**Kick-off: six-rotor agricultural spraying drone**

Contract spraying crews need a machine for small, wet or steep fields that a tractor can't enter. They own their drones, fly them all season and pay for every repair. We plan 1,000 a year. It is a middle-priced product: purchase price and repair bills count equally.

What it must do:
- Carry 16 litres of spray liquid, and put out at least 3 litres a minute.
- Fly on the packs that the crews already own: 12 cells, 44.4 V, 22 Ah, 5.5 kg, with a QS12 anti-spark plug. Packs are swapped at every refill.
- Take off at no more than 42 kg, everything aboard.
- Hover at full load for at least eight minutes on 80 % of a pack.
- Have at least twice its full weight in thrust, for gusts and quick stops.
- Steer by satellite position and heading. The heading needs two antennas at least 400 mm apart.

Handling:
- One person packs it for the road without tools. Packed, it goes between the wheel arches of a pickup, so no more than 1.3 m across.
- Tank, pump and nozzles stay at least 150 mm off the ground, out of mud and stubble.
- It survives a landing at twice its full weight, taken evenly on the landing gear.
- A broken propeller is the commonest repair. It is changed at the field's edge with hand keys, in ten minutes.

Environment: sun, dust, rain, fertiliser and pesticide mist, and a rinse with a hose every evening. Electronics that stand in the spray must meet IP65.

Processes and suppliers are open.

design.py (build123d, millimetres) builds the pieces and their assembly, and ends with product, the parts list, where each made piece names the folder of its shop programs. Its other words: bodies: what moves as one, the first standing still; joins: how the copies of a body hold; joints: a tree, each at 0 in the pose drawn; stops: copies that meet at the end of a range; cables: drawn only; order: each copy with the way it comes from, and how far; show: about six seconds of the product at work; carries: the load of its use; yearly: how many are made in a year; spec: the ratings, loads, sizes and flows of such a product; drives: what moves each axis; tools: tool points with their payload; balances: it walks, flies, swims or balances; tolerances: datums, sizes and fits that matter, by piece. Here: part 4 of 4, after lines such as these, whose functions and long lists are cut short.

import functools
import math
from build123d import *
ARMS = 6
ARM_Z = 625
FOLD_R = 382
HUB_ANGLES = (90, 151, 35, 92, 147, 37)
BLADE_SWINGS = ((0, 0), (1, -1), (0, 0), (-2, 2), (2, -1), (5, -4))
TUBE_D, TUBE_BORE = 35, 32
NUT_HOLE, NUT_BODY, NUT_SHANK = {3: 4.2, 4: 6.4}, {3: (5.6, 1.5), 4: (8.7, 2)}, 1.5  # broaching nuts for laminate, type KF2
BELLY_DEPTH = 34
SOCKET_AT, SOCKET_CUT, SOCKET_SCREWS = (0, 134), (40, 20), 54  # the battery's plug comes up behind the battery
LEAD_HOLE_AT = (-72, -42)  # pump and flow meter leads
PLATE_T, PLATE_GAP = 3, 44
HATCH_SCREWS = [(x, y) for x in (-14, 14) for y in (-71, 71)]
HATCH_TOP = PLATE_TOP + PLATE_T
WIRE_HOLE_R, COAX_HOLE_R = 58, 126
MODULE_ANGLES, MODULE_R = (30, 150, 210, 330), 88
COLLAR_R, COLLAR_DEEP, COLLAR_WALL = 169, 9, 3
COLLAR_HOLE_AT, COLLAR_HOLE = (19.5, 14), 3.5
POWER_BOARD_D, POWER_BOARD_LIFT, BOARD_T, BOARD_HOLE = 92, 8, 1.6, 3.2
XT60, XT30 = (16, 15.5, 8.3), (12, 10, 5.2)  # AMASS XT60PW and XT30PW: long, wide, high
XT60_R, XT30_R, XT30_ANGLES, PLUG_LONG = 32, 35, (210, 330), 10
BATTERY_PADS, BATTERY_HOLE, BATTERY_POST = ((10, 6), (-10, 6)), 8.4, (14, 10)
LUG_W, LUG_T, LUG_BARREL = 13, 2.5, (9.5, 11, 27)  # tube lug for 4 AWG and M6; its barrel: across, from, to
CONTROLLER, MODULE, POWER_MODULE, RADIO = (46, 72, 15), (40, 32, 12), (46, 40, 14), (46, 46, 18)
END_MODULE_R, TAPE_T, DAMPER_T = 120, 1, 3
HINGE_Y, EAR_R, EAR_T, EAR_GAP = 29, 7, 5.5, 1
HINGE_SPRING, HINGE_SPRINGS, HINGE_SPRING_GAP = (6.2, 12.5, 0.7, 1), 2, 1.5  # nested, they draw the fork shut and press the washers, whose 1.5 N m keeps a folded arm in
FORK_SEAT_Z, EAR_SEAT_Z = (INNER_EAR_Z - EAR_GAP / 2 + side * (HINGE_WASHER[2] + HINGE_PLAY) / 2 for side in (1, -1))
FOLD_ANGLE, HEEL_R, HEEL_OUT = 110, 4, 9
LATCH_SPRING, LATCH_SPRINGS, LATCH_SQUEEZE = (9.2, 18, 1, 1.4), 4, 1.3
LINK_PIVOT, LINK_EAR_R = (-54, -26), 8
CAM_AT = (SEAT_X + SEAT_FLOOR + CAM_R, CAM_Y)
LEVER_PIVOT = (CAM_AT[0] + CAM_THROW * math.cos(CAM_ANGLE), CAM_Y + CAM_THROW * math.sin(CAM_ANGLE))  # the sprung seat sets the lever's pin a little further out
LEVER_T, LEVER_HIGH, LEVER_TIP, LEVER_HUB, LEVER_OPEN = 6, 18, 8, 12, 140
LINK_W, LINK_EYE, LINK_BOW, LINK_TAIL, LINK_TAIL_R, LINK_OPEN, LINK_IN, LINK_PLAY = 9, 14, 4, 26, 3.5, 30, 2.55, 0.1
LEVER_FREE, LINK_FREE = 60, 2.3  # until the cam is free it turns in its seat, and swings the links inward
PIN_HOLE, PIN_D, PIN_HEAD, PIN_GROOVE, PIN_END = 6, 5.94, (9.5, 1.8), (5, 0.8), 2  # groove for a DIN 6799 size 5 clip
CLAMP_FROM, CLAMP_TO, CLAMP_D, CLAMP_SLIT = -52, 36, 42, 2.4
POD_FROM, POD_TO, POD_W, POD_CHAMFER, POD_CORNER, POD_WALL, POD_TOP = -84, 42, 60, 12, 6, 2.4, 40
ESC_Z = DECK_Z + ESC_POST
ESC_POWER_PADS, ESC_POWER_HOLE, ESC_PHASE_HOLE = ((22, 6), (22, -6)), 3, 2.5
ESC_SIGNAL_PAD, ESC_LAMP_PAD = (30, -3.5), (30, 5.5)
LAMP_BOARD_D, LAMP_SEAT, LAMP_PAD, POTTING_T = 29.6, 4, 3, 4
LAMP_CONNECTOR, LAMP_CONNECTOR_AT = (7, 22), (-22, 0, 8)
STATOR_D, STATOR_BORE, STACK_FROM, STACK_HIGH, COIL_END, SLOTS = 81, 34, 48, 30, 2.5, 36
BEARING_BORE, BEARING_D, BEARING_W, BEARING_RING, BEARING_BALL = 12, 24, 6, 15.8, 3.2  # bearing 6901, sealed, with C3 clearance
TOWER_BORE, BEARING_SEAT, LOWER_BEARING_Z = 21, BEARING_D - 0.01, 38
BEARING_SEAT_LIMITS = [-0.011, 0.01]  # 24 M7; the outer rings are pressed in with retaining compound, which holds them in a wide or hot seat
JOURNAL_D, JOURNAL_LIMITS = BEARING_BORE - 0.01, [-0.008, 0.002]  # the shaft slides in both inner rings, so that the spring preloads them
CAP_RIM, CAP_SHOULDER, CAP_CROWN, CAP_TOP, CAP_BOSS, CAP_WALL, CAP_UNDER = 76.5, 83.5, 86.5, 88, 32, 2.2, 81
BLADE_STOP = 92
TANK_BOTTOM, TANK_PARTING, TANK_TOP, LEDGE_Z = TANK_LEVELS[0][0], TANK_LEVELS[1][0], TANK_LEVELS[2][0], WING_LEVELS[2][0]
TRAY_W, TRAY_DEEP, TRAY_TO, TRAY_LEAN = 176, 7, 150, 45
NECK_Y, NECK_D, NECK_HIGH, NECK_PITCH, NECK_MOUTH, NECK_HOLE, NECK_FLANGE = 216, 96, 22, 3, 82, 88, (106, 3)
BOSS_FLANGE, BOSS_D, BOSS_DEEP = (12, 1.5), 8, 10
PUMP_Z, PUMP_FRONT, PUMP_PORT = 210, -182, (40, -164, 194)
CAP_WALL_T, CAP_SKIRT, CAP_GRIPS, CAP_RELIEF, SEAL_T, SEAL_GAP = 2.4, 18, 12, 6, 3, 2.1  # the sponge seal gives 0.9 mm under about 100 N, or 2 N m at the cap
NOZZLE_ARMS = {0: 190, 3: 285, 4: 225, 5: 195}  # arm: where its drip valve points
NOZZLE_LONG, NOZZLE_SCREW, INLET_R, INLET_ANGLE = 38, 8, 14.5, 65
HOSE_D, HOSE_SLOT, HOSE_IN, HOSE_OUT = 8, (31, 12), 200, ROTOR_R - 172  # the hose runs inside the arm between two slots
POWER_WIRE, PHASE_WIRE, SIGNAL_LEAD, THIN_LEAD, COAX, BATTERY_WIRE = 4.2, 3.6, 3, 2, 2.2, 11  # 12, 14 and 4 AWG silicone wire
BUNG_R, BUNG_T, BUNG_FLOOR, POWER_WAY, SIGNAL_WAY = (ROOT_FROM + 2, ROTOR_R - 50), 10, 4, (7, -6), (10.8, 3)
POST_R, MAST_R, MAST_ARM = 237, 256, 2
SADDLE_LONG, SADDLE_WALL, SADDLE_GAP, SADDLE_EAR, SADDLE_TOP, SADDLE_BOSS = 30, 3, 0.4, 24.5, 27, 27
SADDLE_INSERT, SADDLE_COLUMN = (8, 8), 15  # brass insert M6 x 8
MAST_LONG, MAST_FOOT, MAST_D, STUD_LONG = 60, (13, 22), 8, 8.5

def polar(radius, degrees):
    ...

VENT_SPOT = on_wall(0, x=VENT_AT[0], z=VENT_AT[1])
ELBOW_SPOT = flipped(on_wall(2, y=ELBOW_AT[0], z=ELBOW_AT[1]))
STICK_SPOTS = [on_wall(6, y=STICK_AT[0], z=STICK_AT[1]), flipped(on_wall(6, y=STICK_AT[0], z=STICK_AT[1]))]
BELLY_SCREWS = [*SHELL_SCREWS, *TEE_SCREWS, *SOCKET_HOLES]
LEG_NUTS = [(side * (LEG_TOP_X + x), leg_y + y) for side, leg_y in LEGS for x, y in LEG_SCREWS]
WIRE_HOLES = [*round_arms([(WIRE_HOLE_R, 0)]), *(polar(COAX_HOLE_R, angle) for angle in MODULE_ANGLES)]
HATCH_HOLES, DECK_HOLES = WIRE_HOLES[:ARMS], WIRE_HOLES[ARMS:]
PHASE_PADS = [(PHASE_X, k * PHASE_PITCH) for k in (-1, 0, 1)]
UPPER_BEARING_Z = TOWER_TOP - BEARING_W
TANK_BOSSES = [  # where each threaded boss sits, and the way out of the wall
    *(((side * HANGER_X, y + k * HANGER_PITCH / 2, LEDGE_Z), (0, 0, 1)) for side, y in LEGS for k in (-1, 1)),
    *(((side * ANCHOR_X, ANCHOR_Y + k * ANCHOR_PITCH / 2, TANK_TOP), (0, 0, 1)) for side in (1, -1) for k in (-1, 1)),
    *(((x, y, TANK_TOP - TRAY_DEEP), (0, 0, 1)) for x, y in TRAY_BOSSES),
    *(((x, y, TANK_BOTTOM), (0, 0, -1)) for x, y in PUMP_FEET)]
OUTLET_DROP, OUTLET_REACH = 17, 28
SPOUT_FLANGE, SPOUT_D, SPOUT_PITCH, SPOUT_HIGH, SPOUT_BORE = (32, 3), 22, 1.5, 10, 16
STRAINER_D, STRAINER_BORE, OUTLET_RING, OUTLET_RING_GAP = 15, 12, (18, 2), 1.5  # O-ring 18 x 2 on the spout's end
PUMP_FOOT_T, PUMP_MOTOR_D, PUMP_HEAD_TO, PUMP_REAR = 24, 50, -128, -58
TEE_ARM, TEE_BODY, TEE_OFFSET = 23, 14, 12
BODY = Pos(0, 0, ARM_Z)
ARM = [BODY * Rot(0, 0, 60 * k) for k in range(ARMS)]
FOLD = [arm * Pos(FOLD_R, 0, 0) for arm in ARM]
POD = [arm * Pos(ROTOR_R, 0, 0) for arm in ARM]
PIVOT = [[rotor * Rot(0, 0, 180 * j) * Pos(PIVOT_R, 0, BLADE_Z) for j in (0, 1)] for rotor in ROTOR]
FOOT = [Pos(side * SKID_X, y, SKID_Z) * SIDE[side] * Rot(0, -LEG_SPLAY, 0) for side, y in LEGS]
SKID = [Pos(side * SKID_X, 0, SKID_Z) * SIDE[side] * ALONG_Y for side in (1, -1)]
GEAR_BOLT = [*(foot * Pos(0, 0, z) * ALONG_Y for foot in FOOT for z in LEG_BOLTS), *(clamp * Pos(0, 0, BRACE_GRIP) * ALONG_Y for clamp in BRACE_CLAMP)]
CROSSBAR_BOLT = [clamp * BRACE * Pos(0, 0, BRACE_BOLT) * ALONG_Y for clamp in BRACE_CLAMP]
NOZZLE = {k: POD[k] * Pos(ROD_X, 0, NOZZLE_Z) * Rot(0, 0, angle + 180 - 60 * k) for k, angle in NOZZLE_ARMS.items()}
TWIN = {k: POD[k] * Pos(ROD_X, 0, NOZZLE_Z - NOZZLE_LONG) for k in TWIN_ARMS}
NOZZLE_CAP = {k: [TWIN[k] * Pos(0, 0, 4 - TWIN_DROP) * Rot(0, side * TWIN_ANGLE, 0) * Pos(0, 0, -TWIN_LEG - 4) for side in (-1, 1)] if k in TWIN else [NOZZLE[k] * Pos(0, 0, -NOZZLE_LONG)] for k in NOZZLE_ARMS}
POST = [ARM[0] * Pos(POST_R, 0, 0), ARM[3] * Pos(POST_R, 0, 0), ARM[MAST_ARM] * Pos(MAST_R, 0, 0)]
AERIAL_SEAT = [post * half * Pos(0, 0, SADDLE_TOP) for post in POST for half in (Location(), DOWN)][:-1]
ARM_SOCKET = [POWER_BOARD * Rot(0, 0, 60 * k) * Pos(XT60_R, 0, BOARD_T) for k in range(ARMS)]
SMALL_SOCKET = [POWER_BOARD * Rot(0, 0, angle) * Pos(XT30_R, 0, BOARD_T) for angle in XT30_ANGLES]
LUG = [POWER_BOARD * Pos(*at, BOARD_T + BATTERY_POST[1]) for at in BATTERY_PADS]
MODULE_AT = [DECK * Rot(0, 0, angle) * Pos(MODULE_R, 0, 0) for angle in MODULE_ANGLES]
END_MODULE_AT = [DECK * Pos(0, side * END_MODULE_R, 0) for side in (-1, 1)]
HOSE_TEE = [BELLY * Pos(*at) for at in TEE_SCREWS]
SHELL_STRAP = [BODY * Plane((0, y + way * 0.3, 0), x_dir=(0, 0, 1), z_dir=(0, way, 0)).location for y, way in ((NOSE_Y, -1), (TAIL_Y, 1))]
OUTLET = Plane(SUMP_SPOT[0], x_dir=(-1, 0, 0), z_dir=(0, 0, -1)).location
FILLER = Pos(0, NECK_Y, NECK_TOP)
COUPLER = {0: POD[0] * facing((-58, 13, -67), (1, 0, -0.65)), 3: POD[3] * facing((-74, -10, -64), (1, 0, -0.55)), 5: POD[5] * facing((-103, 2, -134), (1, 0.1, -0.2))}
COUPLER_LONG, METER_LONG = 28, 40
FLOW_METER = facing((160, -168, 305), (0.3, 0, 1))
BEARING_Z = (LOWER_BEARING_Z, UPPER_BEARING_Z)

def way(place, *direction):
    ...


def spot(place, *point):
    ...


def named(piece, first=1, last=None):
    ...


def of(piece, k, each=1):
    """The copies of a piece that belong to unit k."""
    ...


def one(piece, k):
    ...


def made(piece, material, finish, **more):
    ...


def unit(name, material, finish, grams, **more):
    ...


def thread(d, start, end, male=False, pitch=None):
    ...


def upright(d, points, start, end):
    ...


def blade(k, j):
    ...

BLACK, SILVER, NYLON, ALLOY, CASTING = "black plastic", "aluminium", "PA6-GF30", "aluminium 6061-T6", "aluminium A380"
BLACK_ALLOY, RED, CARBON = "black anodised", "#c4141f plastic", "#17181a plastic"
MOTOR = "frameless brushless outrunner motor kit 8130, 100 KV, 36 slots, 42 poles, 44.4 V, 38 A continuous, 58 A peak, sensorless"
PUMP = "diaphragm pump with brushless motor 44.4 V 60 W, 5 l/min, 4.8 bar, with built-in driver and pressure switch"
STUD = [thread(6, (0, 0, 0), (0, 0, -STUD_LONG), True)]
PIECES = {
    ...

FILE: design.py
    **made("Drop rod", ALLOY, BLACK_ALLOY),
    **made("Aerial saddle", NYLON, BLACK),
    **made("Mast", ALLOY, BLACK_ALLOY, threads=[*STUD, thread(6, (0, 0, MAST_LONG + STUD_LONG), (0, 0, MAST_LONG), True)]),
    # The press nuts' knurls bite 0.45 on the diameter; they are drawn smooth, and the floor's standoffs without their sunk heads
    **{piece: {"bought": size} | ({"finish": "black zinc flake"} if size.startswith(("ISO", "DIN", "TAPPING")) else {}) for piece, size in {
        "Shell insert": "INSERT M3x4", "Hatch screw, nylon patch": "ISO7380 M3x8",
        "Shell screw, nylon patch": "ISO4762 M3x16", "Belly screw, nylon patch": "ISO4762 M3x20", "Standoff screw, thread lock": "ISO7380 M3x6", "Board screw, thread lock": "ISO7380 M3x5", "Tube screw, thread lock": "ISO4762 M3x5",
        "Hinge nut": "ISO7040 M6", "Seat clip": "DIN6799 8", "Latch clip": "DIN6799 5", "Pinch screw, thread lock": "ISO4762 M4x16", "Floor standoff": "STANDOFF M3x4", "Controller screw, thread lock": "ISO7045 M3x5", "Floor screw, thread lock": "ISO4762 M4x10",
        "Motor screw, thread lock": "ISO4762 M4x30", "Lens screw, nylon patch": "ISO7380 M3x5", "Bearing outer ring": "BEARING 6901", "Bearing inner ring": "BEARING 6901", "Hub screw, thread lock": "ISO4762 M3x16",
        "Leg screw, thread lock": "ISO4762 M4x10", "Skid screw": "TAPPING 3.5x9.5", "Gear bolt": "ISO4762 M4x35", "Gear nut": "ISO10511 M4", "Tank screw, nylon patch": "ISO4762 M4x12", "Mount screw, thread lock": "ISO4762 M3x8",
        "Rod bolt": "ISO4762 M3x16", "Rod nut": "ISO10511 M3", "Nozzle screw": "TAPPING 3.5x9.5", "Saddle bolt": "ISO4762 M3x16", "Saddle nut": "ISO10511 M3",
        "Clip screw, thread lock": "ISO7380 M3x5", "Motor O-ring": "ORING 30x1.5", "Crossbar bolt": "ISO4762 M4x30"}.items()},
    **{piece: {"bought": size, "material": "stainless steel 316", "finish": "stainless steel"} for piece, size in {
        "Strap screw, nylon patch": "ISO7380 M3x6", "Root bolt, thread lock": "ISO4762 M4x55", "Blade bolt, thread lock": "ISO7380 M6x22", "Pod key screw, thread lock": "ISO7380 M3x5", "Lug screw, nylon patch": "ISO7380 M6x10"}.items()},
    **{piece: unit(f"broaching nut M{d} for laminate, {NUT_HOLE[d]} mm hole, stainless", "stainless steel 303", "stainless steel", grams, threads=upright(d, [(0, 0)], NUT_BODY[d][1], -NUT_SHANK))
       for piece, d, grams in (("Root press nut", 4, 1), ("Leg press nut", 4, 1), ("Shell press nut", 3, 0.3), ("Hatch press nut", 3, 0.3))},
    "Saddle insert": unit("brass heat-set insert M6 x 8 for an 8.0 mm hole", "brass", "brass", 1.7, threads=upright(6, [(0, 0)], 0, -SADDLE_INSERT[1])),
    "Vent plug": unit("snap-in membrane vent plug for a 4 mm hole", "PA6", "white plastic", 0.2),
    "Vent valve": unit("snap-in two-way duckbill and umbrella vent valve for a 6 mm hole, 10 mbar", "rubber FKM", "black rubber", 0.6),
    "Lead grommet": unit("snap-in cable bush for a 20 mm hole in a 3 mm panel, bore 16", "TPE", "black rubber", 1),
    "Board standoff": unit("hexagon standoff M3 x 8, female-female, 5.5 across flats, brass", "brass", "brass", 1.2, threads=upright(3, [(0, 0)], POWER_BOARD_LIFT, 0)),
    "Battery socket": unit("QS12 anti-spark panel socket, 100 V, 250 A continuous, 500 A peak", "PA6", BLACK, 70),
    "Terminal post": unit("solder-in terminal post M6, tinned copper, 250 A", "copper", "tin", 11, threads=upright(6, [(0, 0)], BATTERY_POST[1], -BOARD_T)),
    "Cable lug": unit("ring terminal, tube lug for 4 AWG and M6, tinned copper", "copper", "tin", 10),
    "Phase socket": unit("3.5 mm bullet connector, board socket, 60 A", "brass", "gold", 0.7),
    "Phase plug": unit("3.5 mm bullet connector, cable plug, 60 A", "brass", "gold", 0.9),
    "Lamp connector": unit("sealed two-pole keyed in-line connector, plug and socket, 3 A", "PBT", "white plastic", 1.5),  # it hangs in its lead, and is drawn mated
    "Lamp potting": unit("clear polyurethane potting resin, 3 ml", "resin", "clear", 3),
    "Arm socket": unit("XT60PW board socket, 60 A", "PA6", "yellow plastic", 4),
    "Arm fuse": unit("board-mounted fuse 80 A, 75 V DC, 11 x 8 x 6", "PBT", "white plastic", 2),
    "Arm plug": unit("XT60 cable plug, 60 A", "PA6", "yellow plastic", 3),
    "Small socket": unit("XT30PW board socket, 15 A", "PA6", "yellow plastic", 1.2),
    "Small plug": unit("XT30 cable plug, 15 A", "PA6", "yellow plastic", 1),
    "Controller damper": unit("self-adhesive damping pad 42 x 68 x 3", "foam", "grey foam", 2),
    "Flight controller": unit("agricultural flight controller, 5 V 5 W, with three IMUs and two barometers", "aluminium", "dark grey paint", 87),
    "Module tape": unit("double-sided foam tape 28 x 28 x 1", "foam", "grey foam", 0.4),
    "RTK receiver": unit("RTK GNSS receiver module, 5 V 1 W", "ABS", BLACK, 22),
    "Data link": unit("900 MHz RTK data link module, 5 V 2 W", "ABS", BLACK, 22),
    "Telemetry modem": unit("4G telemetry modem, 5 V 2 W", "ABS", BLACK, 22),
    "Power module": unit("power module 11 to 65 V in, 5 V 5 A out, fused", "aluminium", "dark grey paint", 41),
    "Radio receiver": unit("2.4 GHz control and video receiver, 5 V 4 W, with fan", "ABS", BLACK, 40),
    "Inner tube": unit("carbon fibre tube 35 x 32, cut to 294, drilled and slotted", "carbon fibre", CARBON, 72),
    "Outer tube": unit("carbon fibre tube 35 x 32, cut to 442, drilled and slotted", "carbon fibre", CARBON, 108),
    "Thermal pad": unit("self-adhesive soft thermal pad 37 x 36 x 3, 5 W/mK", "foam", "grey rubber", 11),
    "Stator": unit(MOTOR, "electrical steel", "dark grey paint", 375),
    "Stator winding": unit(MOTOR, "copper", "copper", 170),
    "Magnet ring": unit(MOTOR, "steel", "black paint", 207),
    "Preload washer": unit("wave spring washer for bearing 625, 15.6 x 12.8 x 0.2, 20 N", "spring steel", "blackened steel", 0.1, flexible=True),
    "Shaft circlip": unit("shaft circlip DIN 471 12 x 1, groove 11.5 x 1.1", "spring steel", "blackened steel", 0.5, flexible=True),
    "Blade washer": unit("PTFE friction washer 10.2 x 22 x 0.5", "PTFE", "white plastic", 0.3),
    "Blade spring": unit("disc spring DIN 2093 C, 20 x 10.2 x 0.5, 254 N, stainless", "stainless spring steel 301", "stainless steel", 0.9, flexible=True),
    "Pivot sleeve": unit("ground spacer sleeve 10 h8 x 6.1, 10 +-0.05 long, stainless", "stainless steel 303", "stainless steel", 3.9),
    "Latch spring": unit("disc spring DIN 2093 A, 18 x 9.2 x 1, 1250 N, stainless", "stainless spring steel 301", "blackened steel", 1.5),  # drawn as pressed; the thinner disc springs are drawn free
    "Hinge spring": unit("disc spring DIN 2093 A, 12.5 x 6.2 x 0.7, 660 N, stainless", "stainless spring steel 301", "blackened steel", 0.5, flexible=True),
    "Hinge washer": unit("nylon friction washer 6.1 x 14, 1.5 +-0.05 thick", "PA6", BLACK, 0.2),
    "Safety clip": unit("spring tool clip for 8 mm, 12 x 0.4, stainless", "stainless spring steel 301", "blackened steel", 1.2, flexible=True),
    "Skid plug": unit("ribbed tube plug for 20 mm tube", "TPE", "black rubber", 3),
    "Tank boss": unit("spin-weld boss with blind M4 brass insert", "HDPE", "#ecedf0 plastic", 2, threads=upright(4, [(0, 0)], BOSS_FLANGE[1], 1 - BOSS_DEEP)),
    "Filler neck": unit("spin-weld filler neck, thread 96 x 3", "HDPE", "#ecedf0 plastic", 48, threads=[thread(NECK_D, (0, 0, NECK_HIGH - 1), (0, 0, NECK_FLANGE[1] + 1), True, NECK_PITCH)]),
    "Battery strap": unit("hook-and-loop battery strap 25 x 900", "fabric", "black fabric", 30),
    "Outlet spout": unit("spin-weld spout, thread M22 x 1.5", "HDPE", "#ecedf0 plastic", 3, threads=[thread(SPOUT_D, (0, 0, SPOUT_HIGH), (0, 0, SPOUT_FLANGE[1]), True, SPOUT_PITCH)]),
    "Outlet O-ring": {"bought": "ORING 18x2", "material": "rubber FKM"},
    "Tank outlet": unit("screw-on tank outlet M22 x 1.5 with 100-mesh strainer and 8 mm push-in swivel elbow", "PP", "#dcdcd8 plastic", 18,
                        threads=[thread(SPOUT_D, (0, 0, SPOUT_FLANGE[1]), (0, 0, SPOUT_HIGH + OUTLET_RING_GAP), False, SPOUT_PITCH)]),
    "Pump": unit(PUMP, "aluminium", "black paint", 310),
    "Pump rotor": unit(PUMP, "steel", "steel", 78),
    "Flow meter": unit("turbine flow meter 5 V, 0.3 to 6 l/min, 8 mm push-in", "acetal (POM)", BLACK, 25),  # it hangs in its hoses, as the couplers do; their push-in grip is not drawn
    "Hose tee": unit("push-in tee 8 mm with mounting lug", "PBT", BLACK, 12),
    "Hose coupler": unit("push-in straight coupler 8 mm", "PBT", BLACK, 6),
    "Hose grommet": unit("oval grommet for a 31 x 12 slot in 35 mm tube", "rubber EPDM", "black rubber", 0.6),
    "Nozzle body": unit("nozzle body with diaphragm drip valve and 8 mm push-in inlet", "PP", BLACK, 32, threads=[]),
    "Twin adapter": unit("twin nozzle adapter with bayonet seats", "PP", BLACK, 14),
    "Nozzle cap": unit("bayonet nozzle cap", "PP", "#0f8f5f plastic", 6),
    "Fan tip": unit("flat fan nozzle tip 110-015, 0.6 l/min at 3 bar", "acetal (POM)", "#0f8f5f plastic", 1),
    "RTK antenna": unit("helical RTK antenna with M6 stud", "ASA", BLACK, 24, threads=STUD),
    "Whip antenna": unit("whip antenna with M6 stud", "TPU", BLACK, 16, threads=STUD),
    "GNSS puck": unit("GNSS receiver with compass, 5 V 0.5 W", "ASA", "white plastic", 45, threads=upright(6, [(0, 0)], 0, STUD_LONG + 2)),
    "Elbow antenna": unit("900 MHz elbow antenna, snap-in bulkhead", "TPU", BLACK, 12),
    "Stick antenna": unit("2.4 GHz stick antenna, snap-in bulkhead", "TPU", BLACK, 4),
}

SPRAY = {k: n for n, k in enumerate(NOZZLE_ARMS)}  # arm: the number of its spray gear
CAPS = {0: (1, 2), 3: (3, 4), 4: (5, 5), 5: (6, 6)}
TUBE_SCREW, MOTOR_SCREW, HUB_SCREW, BLADE_BOLT, CLIP_SCREW = (f"{piece}, thread lock" for piece in ("Tube screw", "Motor screw", "Hub screw", "Blade bolt", "Clip screw"))
POD_PIECES = {"Outer knuckle": 1, "Cam seat": 1, "Latch spring": LATCH_SPRINGS, "Seat clip": 1, "Outer tube": 1, "Pod clamp": 1, "Pinch screw, thread lock": 3, "Pod floor": 1, "Pod gasket": 1, "Pod housing": 1, "Floor standoff": 4, "Floor grommet": 1, "Thermal pad": 1, "Speed controller": 1, "Controller screw, thread lock": 4,
              "Floor screw, thread lock": 2, MOTOR_SCREW: 4, "Lamp lens": 1, "Lamp board": 1, "Lens screw, nylon patch": 2, "Motor O-ring": 1, "Motor base": 1, "Phase grommet": 1, "Bearing outer ring": 2, "Stator": 1, "Stator winding": 1,
              "Phase socket": 3, "Phase plug": 3, "Lamp potting": 1, "Lamp connector": 1, "Pod key screw, thread lock": 2}
ROTOR_PIECES = {"Bearing inner ring": 2, "Magnet ring": 1, "Bell cap": 1, "Motor shaft": 1, "Preload washer": 1, "Shaft circlip": 1, "Propeller hub": 1, HUB_SCREW: 4, "Hub bar": 1, "Blade washer": 4, "Blade spring": 4, "Pivot sleeve": 2, BLADE_BOLT: 2}
TUBE_RUBBERS = ("Hose grommet", "Harness bung")  # the first in the inner tube, the second in the outer
SPRAY_PIECES = {"Rod mount": 1, "Mount screw, thread lock": 2, "Drop rod": 1, "Rod bolt": 1, "Rod nut": 1, "Nozzle screw": 1, "Nozzle body": 1}


def gathered(pieces, k):
    return [copy for piece, each in pieces.items() for copy in of(piece, k, each)]


def spray_gear(k):
    if k not in SPRAY:
        return []
    extras = [one(piece, list(places).index(k)) for piece, places in (("Twin adapter", TWIN), ("Hose coupler", COUPLER)) if k in places]
    return [*gathered(SPRAY_PIECES, SPRAY[k]), *extras, *named("Nozzle cap", *CAPS[k]), *named("Fan tip", *CAPS[k])]


def laid_back(k):
    """The blades laid back along their arm."""
    n, across = k + 1, (90 - HUB_ANGLES[k] + 60 * k) % 360
    return {f"rotor {n}": across if k % 2 else -across, f"blade {n}a": 90 - BLADE_SWINGS[k][0], f"blade {n}b": -90 - BLADE_SWINGS[k][1]}


BODIES, JOINS, JOINTS, STOPS, DRIVES = {"frame": []}, [], [], [], []
UP = [0, 0, 1]
for k in range(ARMS):
    n, latch = k + 1, [one("Latch lever", k), one("Cam seat", k)]
    BODIES |= {f"arm {n}": [*gathered(POD_PIECES, k), *of(TUBE_SCREW, k, 4)[2:], *(of(piece, k, 2)[1] for piece in TUBE_RUBBERS), *spray_gear(k)], f"link {n}": gathered({"Latch link": 2, "Latch pin": 2, "Latch clip": 2}, k), f"lever {n}": of("Latch lever", k),
               f"rotor {n}": gathered(ROTOR_PIECES, k), f"blade {n}a": [blade(k, 0)], f"blade {n}b": [blade(k, 1)]}
    JOINS += [[one("Inner tube", k), one("Inner knuckle", k), "glue"], [one("Outer tube", k), one("Outer knuckle", k), "glue"], [one("Pod clamp", k), one("Outer tube", k), "clamp"],
              [one("Arm collar", k), one("Inner tube", k), "press"], [one("Arm socket", k), "Power board-1", "solder"], [one("Arm fuse", k), "Power board-1", "solder"],
              [one("Arm plug", k), one("Arm socket", k), "press"],  # sprung contacts hold it, and a hand pulls it out
              *([insert, one("Pod floor", k), "press"] for insert in [*of("Floor standoff", k, 4), one("Floor grommet", k)]), [one("Thermal pad", k), one("Pod floor", k), "glue"], [one("Lamp board", k), one("Lamp lens", k), "glue"], [one("Stator", k), one("Motor base", k), "glue"],
              *([ring, one("Motor base", k), "press"] for ring in of("Bearing outer ring", k, 2)), [one("Magnet ring", k), one("Bell cap", k), "glue"], [one("Motor shaft", k), one("Bell cap", k), "press"],
              [one("Phase grommet", k), one("Motor base", k), "press"],
              *([socket, one("Speed controller", k), "solder"] for socket in of("Phase socket", k, 3)), *([plug, one("Phase grommet", k), "press"] for plug in of("Phase plug", k, 3)), [one("Lamp potting", k), one("Lamp lens", k), "glue"],
              *([rubber, one(tube, k), "press"] for piece in TUBE_RUBBERS for rubber, tube in zip(of(piece, k, 2), ("Inner tube", "Outer tube")))]
    # The arms fold all one way round, in turn: each lies fully in once the next one has been swung aside
    JOINTS += [{"name": f"rotor {n}", "type": "hinge", "on": f"arm {n}", "moves": f"rotor {n}", "at": spot(POD[k], 0, 0, CAP_TOP), "axis": [0, 0, 1 if k % 2 else -1]},
               {"name": f"fold {n}", "type": "hinge", "on": "frame", "moves": f"arm {n}", "at": spot(FOLD[k], 0, HINGE_Y, 0), "axis": UP, "range": [0, FOLD_ANGLE],
                "after": {f"lever {n}": LEVER_OPEN, f"link {n}": -LINK_OPEN, **laid_back(k), **laid_back(n % ARMS), f"fold {n % ARMS + 1}": 90}, "holds_by": [of("Hinge washer", k, 2)[1], one("Outer knuckle", k)]},
               {"name": f"link {n}", "type": "hinge", "on": "frame", "moves": f"link {n}", "at": spot(FOLD[k], *LINK_PIVOT, 0), "axis": UP, "range": [-LINK_OPEN, LINK_IN], "after": {f"lever {n}": LEVER_OPEN}, "holds_by": latch},
               {"name": f"lever {n}", "type": "hinge", "on": f"link {n}", "moves": f"lever {n}", "at": spot(FOLD[k], *LEVER_PIVOT, 0), "axis": UP, "range": [0, LEVER_OPEN], "holds_by": [one("Safety clip", k), one("Latch lever", k)]}]
    JOINTS += [{"name": f"blade {n}{letter}", "type": "hinge", "on": f"rotor {n}", "moves": f"blade {n}{letter}", "at": spot(PIVOT[k][j], 0, 0, 0), "axis": UP, "range": [-BLADE_STOP - BLADE_SWINGS[k][j], BLADE_STOP - BLADE_SWINGS[k][j]],
                "holds_by": [of("Blade washer", k, 4)[2 * j], blade(k, j)]} for j, letter in enumerate("ab")]
    STOPS += [{"joint": f"fold {n}", "at": angle, "between": [one("Outer knuckle", k), one("Inner knuckle", k)]} for angle in (0, FOLD_ANGLE)]
    STOPS += [{"joint": f"link {n}", "at": -LINK_OPEN, "between": [of("Latch link", k, 2)[0], of(TUBE_SCREW, k, 4)[0]]}, {"joint": f"link {n}", "at": LINK_IN, "between": [one("Latch lever", k), one("Outer knuckle", k)]},
              {"joint": f"lever {n}", "at": 0, "between": [one("Latch lever", k), one(CLIP_SCREW, k)]}]
    DRIVES += [{"joint": f"rotor {n}", "by": [one("Stator", k), one("Magnet ring", k)], "rated": 3.6, "peak": 5.5, "speed": 4200 * 6}]

BODIES |= {"pump rotor": ["Pump rotor-1"], "filler cap": ["Filler cap-1", "Cap seal-1", "Vent valve-1"]}
JOINTS += [{"name": "pump", "type": "hinge", "on": "frame", "moves": "pump rotor", "at": [0, PUMP_HEAD_TO, PUMP_Z], "axis": [0, 1, 0]},
           {"name": "filler cap", "type": "screw", "on": "frame", "moves": "filler cap", "at": spot(FILLER, 0, 0, 0), "axis": UP, "pitch": NECK_PITCH, "range": [0, 360 * CAP_SKIRT / NECK_PITCH], "comes_out": True, "holds_by": ["Cap seal-1", "Filler neck-1"]}]
DRIVES += [{"joint": "pump", "by": ["Pump-1", "Pump rotor-1"], "rated": 0.12, "peak": 0.3, "speed": 3500 * 6}]
MODULES = ["RTK receiver-1", "RTK receiver-2", "Data link-1", "Telemetry modem-1", "Power module-1", "Radio receiver-1"]
JOINS += [["Vent plug-1", "Canopy-1", "snap"], ["Vent valve-1", "Filler cap-1", "snap"],
          # The brass inserts are knurled and melted in
          *([insert, shell, "press"] for insert, shell in zip(named("Shell insert", 1, 4), ["Canopy-1"] * 2 + ["Lower shell-1"] * 2)),
          *([one("Saddle insert", j), one("Aerial saddle", j), "press"] for j in range(len(AERIAL_SEAT))),
          *([one("Lead grommet", j), panel, "snap"] for j, panel in enumerate(["Hatch-1"] * len(HATCH_HOLES) + ["Top plate-1"] * len(DECK_HOLES) + ["Lower plate-1", "Lower shell-1"])),
          *([nut, "Lower plate-1", "press"] for nut in [*named("Root press nut", 1, 6 * ARMS), *named("Leg press nut", 1, len(LEG_NUTS)), *named("Shell press nut", 1, len(BELLY_SCREWS))]),
          *(join for j in (0, 1) for join in ([one("Small socket", j), "Power board-1", "solder"], [one("Small plug", j), one("Small socket", j), "press"])),  # sprung contacts hold the plugs
          *([nut, "Top plate-1", "press"] for nut in named("Hatch press nut", 1, len(HATCH_SCREWS))), *([post, "Power board-1", "solder"] for post in named("Terminal post", 1, 2)),
          *([pad, face, "glue"] for pad, module in zip(named("Module tape", 1, 6), MODULES) for face in ("Top plate-1", module)), *(["Controller damper-1", face, "glue"] for face in ("Hatch-1", "Flight controller-1")),
          *([one(piece, j), one("Skid", j // 2), "press"] for piece in ("Skid sleeve", "Skid plug") for j in range(4)),
          *([boss, "Tank-1", "weld"] for boss in [*named("Tank boss", 1, len(TANK_BOSSES)), "Outlet spout-1", "Filler neck-1"]), ["Cap seal-1", "Filler cap-1", "press"],
          *([one("Rod mount", j), one("Drop rod", j), "clamp"] for j in SPRAY.values()),
          # Adapters and caps lock by a quarter-turn bayonet on a rubber washer
          *([one("Twin adapter", j), one("Nozzle body", j), "press"] for j in (0, 1)),
          *([one("Nozzle cap", j), seat, "press"] for j, seat in enumerate(["Twin adapter-1"] * 2 + ["Twin adapter-2"] * 2 + ["Nozzle body-3", "Nozzle body-4"])),
          *([aerial, "Lower shell-1", "snap"] for aerial in ["Elbow antenna-1", *named("Stick antenna", 1, 2)])]


def cable(d, finish, *runs):
    """A run is (body, place, points); the cable leaves its ends straight and sweeps through the points between."""
    stations = [(body, Vector(spot(place, *point))) for body, place, points in runs for point in points]
    chords = [(b[1] - a[1]).normalized() for a, b in zip(stations, stations[1:])]
    spans = [(b[1] - a[1]).length for a, b in zip(stations, stations[1:])]
    ways = [chords[0], *(a * q + b * p for a, b, p, q in zip(chords, chords[1:], spans, spans[1:])), chords[-1]]
    return {"d": d, "finish": finish, "through": [[body, spot(Location(), *at), way(Location(), *along)] for (body, at), along in zip(stations, ways)]}


RED_WIRE, BLACK_WIRE, HOSE = "red rubber", "black rubber", "#e6e2d2 plastic"
# Wires and hose lie in open coils along the tubes' walls, one turn inside the fold and two outside. Folding takes 56 mm on the axis; the coils hold 61 (hose) to 72, and spring back
COILS, COIL_PITCH, COIL_R, HOSE_COIL_R = ((HOSE_IN + 24, 1), (FOLD_R + 48, 2)), 96, 12, 11
BRAID_D, BRAID_HALF, HOSE_BUNDLED = 17, 24, (0, -3.5)
PLUG_Z = POWER_BOARD_LIFT - PLATE_GAP / 2 + BOARD_T + XT60[2] / 2
PORT_Z, MODULE_Z = HATCH_TOP + DAMPER_T + CONTROLLER[2] / 2, TAPE_T + MODULE[2] / 2
PORT_X, PORT_Y, MODULE_END = CONTROLLER[0] / 2 - 3, CONTROLLER[1] / 2 - 3, MODULE[0] / 2 - 3


def coiled(k, radius, start, bundled):
    """Coiled from that angle in the inner tube, bundled at (y, z) through the fold, and coiled again in the outer tube."""
    near, far = ([(r + COIL_PITCH * j / 6, *polar(radius, start + 60 * j)) for j in range(6 * turns + 1)] for r, turns in COILS)
    return ("frame", ARM[k], [*near[1:], (FOLD_R - BRAID_HALF, *bundled)]), (f"arm {k + 1}", ARM[k], [(FOLD_R + BRAID_HALF, *bundled), *far[1:-1]])


def through_arm(k, y, z, start, bundled):
    """From bung to bung."""
    inner, outer = ([(r + x, y, z) for x in (-2, BUNG_T / 2, BUNG_T + 2)] for r in BUNG_R)
    before, after = ([(r + x, *polar(COIL_R - 1, start + side * 15)) for x in shifts] for r, side, shifts in ((HOSE_IN, -1, (-35, 0)), (HOSE_OUT, 1, (5, 40))))  # clear of the hose's slots
    return ("frame", ARM[k], inner + before), *coiled(k, COIL_R, start, bundled), (f"arm {k + 1}", ARM[k], after + outer)


def arm_cables(k):
    pod, (sx, sy) = f"arm {k + 1}", (math.copysign(1, v) for v in polar(1, 60 * k))
    leads = [cable(POWER_WIRE, colour, ("frame", ARM[k], [(XT60_R + XT60[0] + PLUG_LONG + r, math.copysign(3.6, y), PLUG_Z) for r in (0, 6)]), *through_arm(k, math.copysign(POWER_WAY[0], y), POWER_WAY[1], 90 - math.copysign(70, y), (math.copysign(3, y), 2.2)), (pod, POD[k], [(x - 20, y, -8), (x - 4, y, 1), (x, y, 14), (x, y, ESC_Z)]))
             for (x, y), colour in zip(ESC_POWER_PADS, (RED_WIRE, BLACK_WIRE))]
    port = [(sx * PORT_X, 0, PORT_Z), (sx * (PORT_X + 14), 0, PORT_Z)] if k % 3 == 0 else [(sx * 10, sy * PORT_Y, PORT_Z), (sx * 11, sy * (PORT_Y + 6), PORT_Z)]
    x, y = ESC_SIGNAL_PAD
    leads.append(cable(SIGNAL_LEAD, BLACK_WIRE, ("frame", BODY, port), ("frame", ARM[k], [(WIRE_HOLE_R - 7, 0, HATCH_TOP + 7), (WIRE_HOLE_R + 1, 0, HATCH_TOP - 2), (WIRE_HOLE_R + 10, 6, 10)]), *through_arm(k, *SIGNAL_WAY, 90, (0, 5)),
                       (pod, POD[k], [(-16, 6, 0), (x - 22, 0, -9), (x - 4, y / 2, -1), (x, y, 13), (x, y, ESC_Z)])))
    leads += [cable(PHASE_WIRE, BLACK_WIRE, (pod, POD[k], [(x, y, POD_TOP), (x, y, STACK_FROM - COIL_END)])) for x, y in PHASE_PADS]
    leads.append(cable(BRAID_D, "black fabric", ("frame", FOLD[k], [(-BRAID_HALF, 0, 0)]), (pod, FOLD[k], [(BRAID_HALF, 0, 0)])))  # a braided sleeve round all that crosses the fold
    x, y = ESC_LAMP_PAD
    back, (near, _, z) = CLAMP_TO + LAMP_SEAT - BOARD_T, LAMP_CONNECTOR_AT
    far = near + LAMP_CONNECTOR[1]
    loop = [(x, y, ESC_Z), (x, y, 12), (x - 4, 1, 4), (x - 14, 0, 0), (near, 0, -z), (near - 8, 0, -6), (near - 11, 0, 0), (near - 8, 0, 6), (near - 2, 0, z), (near, 0, z)]  # long enough to draw the connector out with the lens
    return [*leads, *(cable(THIN_LEAD, BLACK_WIRE, (pod, POD[k], run)) for run in (loop, [(far, 0, z), (far + 12, 0, z), (back - 11, -2, 0), (back - POTTING_T - 1, LAMP_PAD - 1, 0), (back, LAMP_PAD, 0)]))]


def battery_lead(j, colour):
    """From the socket in a quarter circle under the top plate, and down to its lug."""
    (x, _), (d, _, end), bend = BATTERY_PADS[j], LUG_BARREL, 3.2 * BATTERY_WIRE
    arc = [(x, SOCKET_AT[1] - bend + y, z - 22) for y, z in (polar(bend, angle) for angle in (0, 10, 30, 50, 70, 90))]
    return cable(BATTERY_WIRE, colour, ("frame", BODY, arc), ("frame", LUG[j], [(0, end + y, d / 2) for y in (8, -1)]))


def module_cables(j):
    """From the controller to a module, and on from it to the aerial on the nearer side arm."""
    at, (sx, sy) = MODULE_AT[j], (math.copysign(1, v) for v in polar(1, MODULE_ANGLES[j]))
    y, z = sy * COLLAR_HOLE_AT[0], sy * COLLAR_HOLE_AT[1]
    aerial = [(sx * (COLLAR_R + 20), sy * 15, sy * 12.5), (sx * (POST_R - 32), sy * 13, sy * 14.5), (sx * (POST_R - 19), sy * 6, sy * (SADDLE_TOP - 1)), (sx * (POST_R - 9), sy * 2, sy * (SADDLE_TOP + 4))]
    return [cable(SIGNAL_LEAD, BLACK_WIRE, ("frame", BODY, [(sx * PORT_X, sy * 13, PORT_Z), (sx * (PORT_X + 10), sy * 14, PORT_Z)]), ("frame", at, [(-MODULE_END - 12, 0, MODULE_Z), (-MODULE_END, 0, MODULE_Z)])),
            cable(COAX, BLACK_WIRE, down_from(j, -8 * sx * sy, -3 * sx * sy), ("frame", BODY, [(sx * 126, sy * 56, 4 * sy + 3), (sx * 144, sy * 31, z), (sx * (COLLAR_R - 10), y, z), (sx * COLLAR_R, y, z), *aerial]))]


def down_from(j, port, hole):
    """From a module's outer side down through the top plate."""
    r = COAX_HOLE_R - MODULE_R
    return "frame", MODULE_AT[j], [(MODULE_END, port, MODULE_Z), (MODULE_END + 8, port, MODULE_Z), (r - 4, hole, 3.5), (r, hole, -5)]


def into_shell(at, deep):
    point, out = at
    return "frame", BODY, [point - out * (deep + 7), point - out * deep]


def hose_run(k):
    """From a tee under the body into the arm, through the fold, and out and down to its nozzle."""
    arm, pod, wall = ARM[k], f"arm {k + 1}", -(TUBE_D + TUBE_BORE) / 4
    tee, x = HOSE_TEE[1 if k in (0, 5) else 2], 1 if k in (0, 5) else -1
    start = [(x * r, -TEE_OFFSET, TEE_Z) for r in (TEE_ARM - 8, TEE_ARM + 10)] if k in TWIN else [*((0, -TEE_OFFSET - r, TEE_Z) for r in (TEE_ARM - 8, TEE_ARM + 2)), (-x * 14, -66, TEE_Z)]
    rising, falling = [(-35, 0, -41), (-12, 0, wall - 8), (10, 0, wall + 6)], [(-8, 0, wall + 6), (10, 0, wall - 8)]
    runs = [("frame", tee, start), ("frame", arm, [(140, 0, -46)]), ("frame", arm * Pos(HOSE_IN, 0, 0), rising), *coiled(k, HOSE_COIL_R, 270, HOSE_BUNDLED),
            (pod, arm * Pos(HOSE_OUT, 0, 0), falling), (pod, POD[k], HOSE_DROPS[k][0])]
    nozzle = [(pod, POD[k], HOSE_DROPS[k][1]), (pod, NOZZLE[k], [(*polar(INLET_R, INLET_ANGLE), z) for z in (4, -10)])]
    if k not in COUPLER:
        return [cable(HOSE_D, HOSE, *runs, *nozzle)]
    return [cable(HOSE_D, HOSE, *runs, (pod, COUPLER[k], [(0, 0, -COUPLER_LONG / 2), (0, 0, -2)])), cable(HOSE_D, HOSE, (pod, COUPLER[k], [(0, 0, 2), (0, 0, COUPLER_LONG / 2)]), *nozzle)]


TEE_Z = -TEE_BODY / 2 - 0.5
HOSE_DROPS = {0: ([(-140, 3, -35), (-105, 10, -44)], [(-22, 16, -98), (-9, 14, -140)]), 3: ([(-140, -2, -36), (-115, -7, -45)], [(-30, -13, -98), (-4, -15, -140)]),
              4: ([(-130, -6, -35), (-75, -24, -46)], [(-42, -22, -75), (-22, -12, -125)]), 5: ([(-151, 0, -48), (-149, 0, -82), (-141, 0, -113)], [(-55, 8, -143), (-29, 10, -156)])}
LEAD_DOWN = [(*LEAD_HOLE_AT, -PLATE_GAP / 2 + 2), (*LEAD_HOLE_AT, -BELLY_DEPTH - 2)]


def out_of_belly(dx, dy):
    return "frame", BODY * Pos(dx, dy, 0), LEAD_DOWN


def to_pump(shift):
    """Down the left front leg, and in a loop under the tank."""
    return "frame", Pos(0, shift, 0), [(-100, -76, 560), (-156, -71, 470), (-196, -78, 385), (-197, -88, 325), (-172, -115, 262), (-126, -142, 235), (-70, -155, 230), (-42, -156, 228), (-29, -156, 228)]


def from_controller(port, k):
    """From a front port of the controller down through the top plate by arm k."""
    side = math.copysign(1, port[0][0])
    return [("frame", BODY, port), ("frame", ARM[k], [(WIRE_HOLE_R - 4, side * 6, HATCH_TOP + 6), (WIRE_HOLE_R - 3, side * 4, HATCH_TOP - 3)])]


CABLES = [
    *(lead for k in range(ARMS) for lead in arm_cables(k)), *(lead for j in range(4) for lead in module_cables(j)),
    *(battery_lead(j, colour) for j, colour in enumerate((RED_WIRE, BLACK_WIRE))),
    *(cable(THIN_LEAD, colour, ("frame", SMALL_SOCKET[1], [(XT30[0] + PLUG_LONG + r, y, XT30[2] / 2) for r in (0, 5)]), ("frame", ARM[5], [(66, 24 + y, 4), (WIRE_HOLE_R + 0.8 * y, 5, 17), (WIRE_HOLE_R + 0.8 * y, 4, HATCH_TOP + 2), (72, 2 + y, 38)]),
            ("frame", END_MODULE_AT[0], [(44 + y, 22, 9), (32, y / 2, 8), (POWER_MODULE[0] / 2 - 3, y / 2, 8)])) for y, colour in ((-2.5, RED_WIRE), (2.5, BLACK_WIRE))),
    *(cable(SIGNAL_LEAD, BLACK_WIRE, ("frame", BODY, [(0, side * PORT_Y, PORT_Z), (0, side * (PORT_Y + 15), PORT_Z)]), ("frame", at, [(0, -side * (size[1] / 2 + r), TAPE_T + size[2] / 2) for r in (10, -3)]))
      for side, at, size in zip((-1, 1), END_MODULE_AT, (POWER_MODULE, RADIO))),
    *(cable(COAX, BLACK_WIRE, ("frame", END_MODULE_AT[1], [(side * (RADIO[0] / 2 + r), 0, TAPE_T + RADIO[2] / 2) for r in (-3, 12)]), ("frame", BODY, [(side * 85, 95, 32), (side * 104, 71, 31), (side * 108, 66, 22), (side * 110, 68, 2)]), into_shell(at, 6))
      for side, at in zip((1, -1), STICK_SPOTS)),
    cable(COAX, BLACK_WIRE, down_from(2, 8, 3), ("frame", BODY, [(-109, -69, 2)]), into_shell(ELBOW_SPOT, 7)),
    cable(SIGNAL_LEAD, BLACK_WIRE, ("frame", BODY, [(-PORT_X, 27, PORT_Z), (-PORT_X - 6, 28.5, PORT_Z), (-PORT_X - 11.5, 35, PORT_Z)]), ("frame", ARM[MAST_ARM], [(WIRE_HOLE_R - 4, 5.5, HATCH_TOP + 6), (WIRE_HOLE_R, 4, HATCH_TOP - 3), (72, 22, 12), (92, 35, 12), (134, 35, 13)]),
          ("frame", ARM[MAST_ARM], [(COLLAR_R + r, *COLLAR_HOLE_AT) for r in (-10, 0)]), ("frame", POST[2], [(-50, 14, 18), (-20, 3, 30), (-9, 0, 55), (-9, 0, SADDLE_TOP + MAST_LONG)])),
    *(cable(THIN_LEAD, BLACK_WIRE, ("frame", SMALL_SOCKET[0], [(XT30[0] + PLUG_LONG + r, y, XT30[2] / 2) for r in (0, 12)]), out_of_belly(0, -0.6 * y), to_pump(-0.6 * y)) for y in (2.5, -2.5)),
    cable(THIN_LEAD, BLACK_WIRE, *from_controller([(-PORT_X, -27, PORT_Z), (-PORT_X - 6, -28, PORT_Z)], 4), ("frame", BODY, [(-55, -45, 6)]), out_of_belly(3, 0), to_pump(3.5)),
    cable(THIN_LEAD, BLACK_WIRE, *from_controller([(PORT_X, -27, PORT_Z), (PORT_X + 6, -28.5, PORT_Z), (PORT_X + 11.5, -36, PORT_Z)], 5), ("frame", BODY, [(10, -58, 8), (-50, -48, 2)]), out_of_belly(3, -3.5),
          ("frame", Location(), [(-62, -52, 574), (-35, -62, 569), (40, -70, 566), (112, -70, 552), (156, -68, 500), (172, -80, 450), (180, -102, 395), (168, -132, 325), (161, -150, 306), (160, -159, 305)])),
    cable(HOSE_D, HOSE, ("frame", OUTLET, [(OUTLET_REACH + r, 0, OUTLET_DROP) for r in (-12, 2)]), ("frame", Location(), [(-128, -120, 202), (-140, -146, 199), (-122, -170, 196), (-85, -170, 194), *((-PUMP_PORT[0] - r, *PUMP_PORT[1:]) for r in (4, -12))])),
    cable(HOSE_D, HOSE, ("frame", Location(), [*((PUMP_PORT[0] + r, *PUMP_PORT[1:]) for r in (-12, 4)), (82, -166, 203), (126, -168, 240)]), ("frame", FLOW_METER, [(0, 0, -METER_LONG / 2), (0, 0, -6)])),
    cable(HOSE_D, HOSE, ("frame", FLOW_METER, [(0, 0, 6), (0, 0, METER_LONG / 2)]), ("frame", Location(), [(168, -146, 372), (168, -90, 425), (146, -70, 490), (100, -92, 550), (42, -94, 572), (6, -66, 583)]), ("frame", HOSE_TEE[0], [(0, -TEE_OFFSET - TEE_ARM + r, TEE_Z) for r in (-6, 8)])),
    *(cable(HOSE_D, HOSE, ("frame", HOSE_TEE[0], [(side * (TEE_ARM - 8), -TEE_OFFSET, TEE_Z)]), ("frame", tee, [(-side * (TEE_ARM - 8), -TEE_OFFSET, TEE_Z)])) for side, tee in zip((1, -1), HOSE_TEE[1:])),
    *(hose for k in NOZZLE_ARMS for hose in hose_run(k))]


def put(names, place=Location(), direction=(0, 0, 1), travel=30, **more):
    return {"put": [names] if isinstance(names, str) else list(names), "from": way(place, *direction), "travel": travel, **more}


def group(name, first, *steps):
    return {"group": name, "steps": [{"put": [first]}, *steps]}


BELOW, OUT, IN, LEFT, RIGHT = (0, 0, -1), (1, 0, 0), (-1, 0, 0), (0, 1, 0), (0, -1, 0)
HERE = Location()

def arm_steps(k):
    n, arm, screws = k + 1, ARM[k], of(TUBE_SCREW, k, 4)
    grommets, bungs = (of(piece, k, 2) for piece in TUBE_RUBBERS)
    bearings = list(zip(of("Bearing outer ring", k, 2), of("Bearing inner ring", k, 2)))
    return [
        group(f"bell {n}", one("Bell cap", k), put(of("Motor shaft", k), travel=60), put(of("Magnet ring", k), HERE, BELOW, 45)),
        group(f"motor {n}", one("Motor base", k), put(bearings[0], HERE, BELOW, 12), put(bearings[1], travel=12), put(of("Phase grommet", k), HERE, BELOW, 10), put([*of("Stator", k), *of("Stator winding", k)], travel=40),
              put(of("Phase plug", k, 3), HERE, BELOW, 8), put(of("Preload washer", k), travel=8), put(f"@bell {n}", travel=55), put(of("Shaft circlip", k), HERE, BELOW, 8)),
        group(f"controller {n}", one("Speed controller", k), put(of("Phase socket", k, 3), travel=5)),
        group(f"pod {n}", one("Pod floor", k), put(of("Floor standoff", k, 4), HERE, BELOW, 6), put([*of("Thermal pad", k), *of("Floor grommet", k)], travel=6), put(f"@controller {n}", travel=10), put(of("Controller screw, thread lock", k, 4), travel=10),
              put(of("Pod gasket", k), travel=12), put(of("Pod housing", k)), put(of("Floor screw, thread lock", k, 2), HERE, BELOW, 12)),
        group(f"lamp {n}", one("Lamp lens", k), put(of("Lamp board", k), arm, IN, 20), put(of("Lamp potting", k), in_place="poured")),
        group(f"drive {n}", one("Pod clamp", k), put(f"@pod {n}", travel=15), put(of("Motor O-ring", k), travel=5), put(f"@motor {n}", travel=15), put(of(MOTOR_SCREW, k, 4), HERE, BELOW, 35), put(of("Lamp connector", k), arm, OUT, 65), put(f"@lamp {n}", arm, OUT, 20),
              put(of("Lens screw, nylon patch", k, 2)[0], arm, RIGHT, 10), put(of("Lens screw, nylon patch", k, 2)[1], arm, LEFT, 10)),
        group(f"seat {n}", one("Cam seat", k), *(put(disc, arm, IN, 18) for disc in reversed(of("Latch spring", k, LATCH_SPRINGS)))),
        group(f"outer arm {n}", one("Outer knuckle", k), put(f"@seat {n}", arm, OUT, 16), put(of("Seat clip", k), travel=16), put(of("Outer tube", k), arm, OUT, 70), put(screws[2], travel=10), put(screws[3], HERE, BELOW, 10),
              put(grommets[1], HERE, BELOW, 8), put(bungs[1], arm, OUT, 70), put(f"@drive {n}", arm, OUT, 110),
              *(put(screw, arm, side, 10) for screw, side in zip(of("Pod key screw, thread lock", k, 2), (RIGHT, LEFT))), put(of("Pinch screw, thread lock", k, 3), arm, LEFT, 20)),
        group(f"arm {n}", one("Inner knuckle", k), put(of("Inner tube", k), arm, IN, 65), put(screws[0], travel=10), put(screws[1], HERE, BELOW, 10), put(of("Safety clip", k), arm, RIGHT, 10), put(of(CLIP_SCREW, k), arm, RIGHT, 18),
              put(f"@outer arm {n}", arm, OUT, 30), put(of("Hinge washer", k, 2), arm, LEFT, 22), put(of("Hinge pin", k), travel=55), *(put(disc, HERE, BELOW, 12) for disc in of("Hinge spring", k, HINGE_SPRINGS)), put(of("Hinge nut", k), HERE, BELOW, 12),
              put(of("Latch lever", k), arm, (1, -1, 0), 30, turn={"at": spot(FOLD[k], *CAM_AT, 0), "axis": UP, "angle": 45}), put(of("Latch link", k, 2)[0], travel=10), put(of("Latch link", k, 2)[1], HERE, BELOW, 10),
              put(of("Latch pin", k, 2), travel=55), put(of("Latch clip", k, 2), arm, RIGHT, 12), put(of("Arm collar", k), arm, IN, 100), put(grommets[0], HERE, BELOW, 8), put(bungs[0], arm, IN, 16)),
        group(f"propeller {n}", one("Propeller hub", k), put(of("Pivot sleeve", k, 2), travel=15), put(of("Blade washer", k, 4)[0::2], travel=15), put([blade(k, 0), blade(k, 1)], travel=25), put(of("Blade washer", k, 4)[1::2], travel=10),
              *(put(of("Blade spring", k, 4)[j::2], travel=10) for j in (0, 1)), put(of("Hub bar", k), travel=10), put(of(BLADE_BOLT, k, 2), travel=25))]


def bolted(j):
    """The legs' bolts, and after them the crossbar's."""
    bolt, at = [*named("Gear bolt", 1, len(GEAR_BOLT)), *named("Crossbar bolt", 1, 2)][j], (GEAR_BOLT + CROSSBAR_BOLT)[j]
    return [put(bolt, at, travel=40), put(one("Gear nut", j), at, BELOW, 12)]


def plugged(plug, socket, size):
    """Down through the hatch's opening, and into its socket."""
    out = Vector(way(socket, *OUT)) * size[0] / 2
    return {"put": [plug], "path": [spot(HERE, *move) for move in (out, (0, 0, 12), -out, (0, 0, 40))]}


def trestle_steps(s):
    """One skid with its two legs."""
    legs = (2 * s, 2 * s + 1)
    steps = [put(of("Skid tee", s, 2)[0], HERE, RIGHT, 220), put(of("Skid tee", s, 2)[1], HERE, LEFT, 220), put(of("Skid screw", s, 2), SKID[s], OUT, 14)]
    for j, end in zip(legs, ((0, 0, 1), BELOW)):
        steps += [put(one("Skid sleeve", j), SKID[s], end, 170), put(one("Skid plug", j), SKID[s], end, 18)]
    steps += [put(of("Leg", s, 2), FOOT[2 * s], travel=40), put(one("Brace clamp", s), FOOT[2 * s], travel=460), put(of("Tank hanger", s, 2), FOOT[2 * s], travel=280), put(of("Leg socket", s, 2), FOOT[2 * s], travel=40)]
    return group(f"trestle {s + 1}", one("Skid", s), *steps, *(step for j in (*range(6 * s, 6 * s + 6), 12 + s) if j % 3 < 2 for step in bolted(j)))


def spray_steps(k):
    j, nozzle = SPRAY[k], NOZZLE[k]
    caps = list(zip(range(CAPS[k][0] - 1, CAPS[k][1]), NOZZLE_CAP[k]))
    twin = [put(one("Twin adapter", j), HERE, BELOW, 15)] * (k in TWIN)
    return [*(group(f"tip {i + 1}", one("Nozzle cap", i), put(one("Fan tip", i), at, travel=30)) for i, at in caps),
            group(f"nozzle {j + 1}", one("Nozzle body", j), *twin, *(put(f"@tip {i + 1}", at, BELOW, 15) for i, at in caps), put(one("Drop rod", j), travel=20), put(one("Nozzle screw", j), nozzle, RIGHT, 14)),
            put(one("Rod mount", j), HERE, BELOW, 10), put(of("Mount screw, thread lock", j, 2), HERE, BELOW, 50), put(f"@nozzle {j + 1}", HERE, BELOW, 55), put(one("Rod bolt", j), ARM[k], LEFT, 20), put(one("Rod nut", j), ARM[k], RIGHT, 12)]


ORDER = [
    *(step for k in range(ARMS) for step in arm_steps(k)), trestle_steps(0), trestle_steps(1),
    group("undercarriage", "Crossbar-1", put("@trestle 1", HERE, OUT, 40), put("@trestle 2", HERE, IN, 40), *bolted(14), *bolted(15)),
    group("distribution", "Power board-1", put([*named("Arm socket", 1, ARMS), *named("Arm fuse", 1, ARMS), *named("Small socket", 1, 2), *named("Terminal post", 1, 2)], travel=12)),
    group("belly", "Lower shell-1", put("Shell insert-3", HERE, RIGHT, 8), put("Shell insert-4", HERE, LEFT, 8), put(one("Lead grommet", len(WIRE_HOLES) + 1), HERE, BELOW, 10)),
    group("deck", "Top plate-1", put(named("Hatch press nut", 1, len(HATCH_SCREWS)), HERE, BELOW, 5), put(named("Lead grommet", ARMS + 1, len(WIRE_HOLES)), travel=10)),
    group("hatch", "Hatch-1", put(named("Lead grommet", 1, ARMS), travel=10), put("Controller damper-1", travel=10), put("Flight controller-1", travel=20)),
    *(group(f"saddle {j + 1}", one("Aerial saddle", j), put(one("Saddle insert", j), seat, travel=10)) for j, seat in enumerate(AERIAL_SEAT)),
    group("lid", "Canopy-1", put("Shell insert-1", HERE, RIGHT, 8), put("Shell insert-2", HERE, LEFT, 8), put("Vent plug-1", HERE, VENT_SPOT[1], 8)),
    group("closure", "Filler cap-1", put("Cap seal-1", HERE, BELOW, 20), put("Vent valve-1", travel=12)),
    group("strainer", "Tank outlet-1", put("Outlet O-ring-1", travel=36)),
    group("tank", "Tank-1", put([*named("Tank boss", 1, len(TANK_BOSSES) - 4), "Filler neck-1"], travel=15), put([*named("Tank boss", len(TANK_BOSSES) - 3, len(TANK_BOSSES)), "Outlet spout-1"], HERE, BELOW, 28), put("@strainer", HERE, BELOW, 35),
          put(["Pump-1", "Pump rotor-1"], HERE, BELOW, 20), put(named("Tank screw, nylon patch", 13, 16), HERE, BELOW, 70), put(named("Strap anchor", 1, 2), travel=35), put(named("Tank screw, nylon patch", 9, 12), travel=20), put("Battery strap-1", in_place="threaded")),
    {"put": ["Lower plate-1"]}, put(named("Root press nut", 1, 6 * ARMS), HERE, BELOW, 5), put(one("Lead grommet", len(WIRE_HOLES)), travel=10),
    put([*named("Leg press nut", 1, len(LEG_NUTS)), *named("Shell press nut", 1, len(BELLY_SCREWS))], travel=5), put(named("Board standoff", 1, 3), travel=5), put(named("Standoff screw, thread lock", 1, 3), HERE, BELOW, 10),
    put("@distribution", travel=15), put(named("Board screw, thread lock", 1, 3), travel=12),
    put(named("Root clamp", 1, 2 * ARMS)[1::2], travel=10), *(put(f"@arm {k + 1}", travel=40) for k in range(ARMS)), put(named("Root clamp", 1, 2 * ARMS)[0::2]), put("@deck"),
    put(named("Root bolt, thread lock", 1, 6 * ARMS), travel=60),
    put("@belly", HERE, BELOW, 50), put(named("Shell screw, nylon patch", 1, 2), HERE, BELOW, 20), put(["Battery socket-1", *named("Hose tee", 1, 3)], HERE, BELOW, 20), put(named("Belly screw, nylon patch", 1, 5), HERE, BELOW, 25),
    # The socket comes with its leads and lugs, which pass up through the cut-outs; lugs and plugs are connected through the open hatch
    put(named("Cable lug", 1, 2), travel=10), put(named("Lug screw, nylon patch", 1, 2), travel=14),
    *(plugged(one(piece, j), at, size) for piece, sockets, size in (("Arm plug", ARM_SOCKET, XT60), ("Small plug", SMALL_SOCKET, XT30)) for j, at in enumerate(sockets)),
    put("@hatch"), put(named("Hatch screw, nylon patch", 1, len(HATCH_SCREWS)), travel=12),
    *(put(f"@saddle {j + 1}", seat) for j, seat in enumerate(AERIAL_SEAT)), put("Aerial saddle-6", HERE, BELOW), put(named("Saddle bolt", 1, 6), travel=20), put(named("Saddle nut", 1, 6), HERE, BELOW, 50),
    put("@undercarriage", HERE, BELOW, 20), put(named("Leg screw, thread lock", 1, len(LEG_NUTS)), HERE, BELOW, ARM_Z), *(step for j in range(2, 12, 3) for step in bolted(j)),
    put("@tank", HERE, RIGHT, 420), put(named("Tank screw, nylon patch", 1, 8), travel=16), put("@closure", travel=20),
    *(step for k in SPRAY for step in spray_steps(k)), put(["Flow meter-1", *named("Hose coupler", 1, len(COUPLER))], HERE, RIGHT, 30),
    put([*named("RTK antenna", 1, 2), "Mast-1"], travel=12), put(named("Whip antenna", 1, 2), HERE, BELOW, 12), put("GNSS puck-1", travel=12),
    put("Elbow antenna-1", HERE, ELBOW_SPOT[1], 10), *(put(one("Stick antenna", j), HERE, at[1], 10) for j, at in enumerate(STICK_SPOTS)),
    put(named("Module tape", 1, 6), travel=10), put(MODULES, travel=20), put("@lid", travel=70),
    *(put(names, strap, travel=10) for j, strap in enumerate(SHELL_STRAP) for names in (of("Shell strap", j), of("Strap screw, nylon patch", j, 2))),
    *(put(f"@propeller {k + 1}", travel=10) for k in range(ARMS)), put(named(HUB_SCREW, 1, 4 * ARMS), travel=25)]

product = {
    "name": "Six-rotor agricultural spraying drone",
    "yearly": 1000,
    "pieces": PIECES,
    "bodies": BODIES,
    "joins": JOINS,
    "joints": JOINTS,
    "stops": STOPS,
    "drives": DRIVES,
    "tolerances": {
        **{piece: {"datums": [[0, HINGE_Y + PIN_HOLE - 1, -z]], "features": [{"at": [0, HINGE_Y + PIN_HOLE - 1, z], "place": 0.02}]} for piece, z in (("Inner knuckle", FORK_SEAT_Z), ("Outer knuckle", EAR_SEAT_Z))},  # from seat to seat
        "Motor base": {"features": [{"at": [BEARING_SEAT / 2, 0, z + BEARING_W / 2], "size": BEARING_SEAT_LIMITS} for z in BEARING_Z]},
        "Motor shaft": {"features": [{"at": [JOURNAL_D / 2, 0, UPPER_BEARING_Z], "size": JOURNAL_LIMITS}]}},
    # Rails and leads
    # 44.4 V; 115 A hovering at full load, 212 A at lasting full throttle, 290 A in a burst to full thrust, 350 A if all motors peak at once: the 12S battery plugs into the battery socket (250 A, 500 A peak),
    #   whose 4 AWG leads are screwed to two posts on the power board. Pulling that plug cuts all drives.
    #   The battery has its own protection. The motors' common line has no fuse, since one that blew would drop the machine; each arm has its own, 80 A, on the power board, and each speed controller limits its own current.
    #   Each motor, 38 A and 58 A peak: arm socket and plug (60 A), two 12 AWG wires through the arm, speed controller (100 V, 300 A switches; 720 uF for 22 A of ripple), three bullet plugs (60 A) on 14 AWG phase wires.
    #   Pump, 1.4 A: 5 A fuse, small socket 1, two wires down the left front leg to its built-in driver. Power module, 0.7 A: 5 A fuse, small socket 2.
    # 12 V, 0.2 A, from the converter on each speed controller: its gate drivers, its 3.3 V regulator, and, behind 22 ohms and a 0.1 A resettable fuse, the lamp board by a two-core lead with a plug.
    # 5 V, 3.5 A, from the power module through the flight controller: radio receiver, two RTK receivers, data link, telemetry modem, GNSS puck and flow meter, one lead each.
    # Signals: a throttle and telemetry lead from the flight controller through each arm, and one to the pump; coaxial cable from each radio module to its aerials.
    #   Each speed controller finds its rotor's angle from the phase voltages and reads its own current, voltage and temperature. There are no brakes; the radio's stop switch disarms all seven drives.
    "cables": CABLES,
    "order": ORDER,  # each lead and hose goes in with the pieces that it ends on
    "tools": [{"on": "Tank-1", "at": [0, 0, TANK_TOP - TRAY_DEEP], "payload_kg": 21.5}],  # 16 litres and the 5.5 kg battery
    "balances": True,
    "carries": [{"on": ["Tank-1"], "newtons": 211}],
    "show": [{"move": {**{f"rotor {k + 1}": 1440 for k in range(ARMS)}, "pump": 1440}, "seconds": 3.5, "steady": True},
             {"move": {"lever 6": LEVER_FREE, "link 6": LINK_FREE}, "seconds": 0.3}, {"move": {"lever 6": LEVER_OPEN}, "seconds": 0.3}, {"move": {"link 6": -LINK_OPEN}, "seconds": 0.4}, {"move": {"fold 6": 60}, "seconds": 1}, {"move": {"fold 6": 0}, "seconds": 1},
             {"move": {"link 6": LINK_FREE}, "seconds": 0.3}, {"move": {"lever 6": LEVER_FREE}, "seconds": 0.2}, {"move": {"lever 6": 0, "link 6": 0}, "seconds": 0.3}],
    # Mass without battery and liquid, estimated from frames, drives and spray gear of this size
    "spec": {"grams": 18100, "volts": 44.4, "watts": 5100, "rpm": 2850, "use": "outdoor, wet",
             "ip": 65,  # of the speed controllers' pods; the shell only sheds rain and spray
             # From the outlet on, the liquid runs in the hoses among the cables, at up to 4.8 bar
             "flows": [{"of": "water", "bar": 0.03, "in": spot(FILLER, 0, 0, -6), "out": spot(OUTLET, OUTLET_REACH - 3, 0, OUTLET_DROP), "bore": 4}]},
}
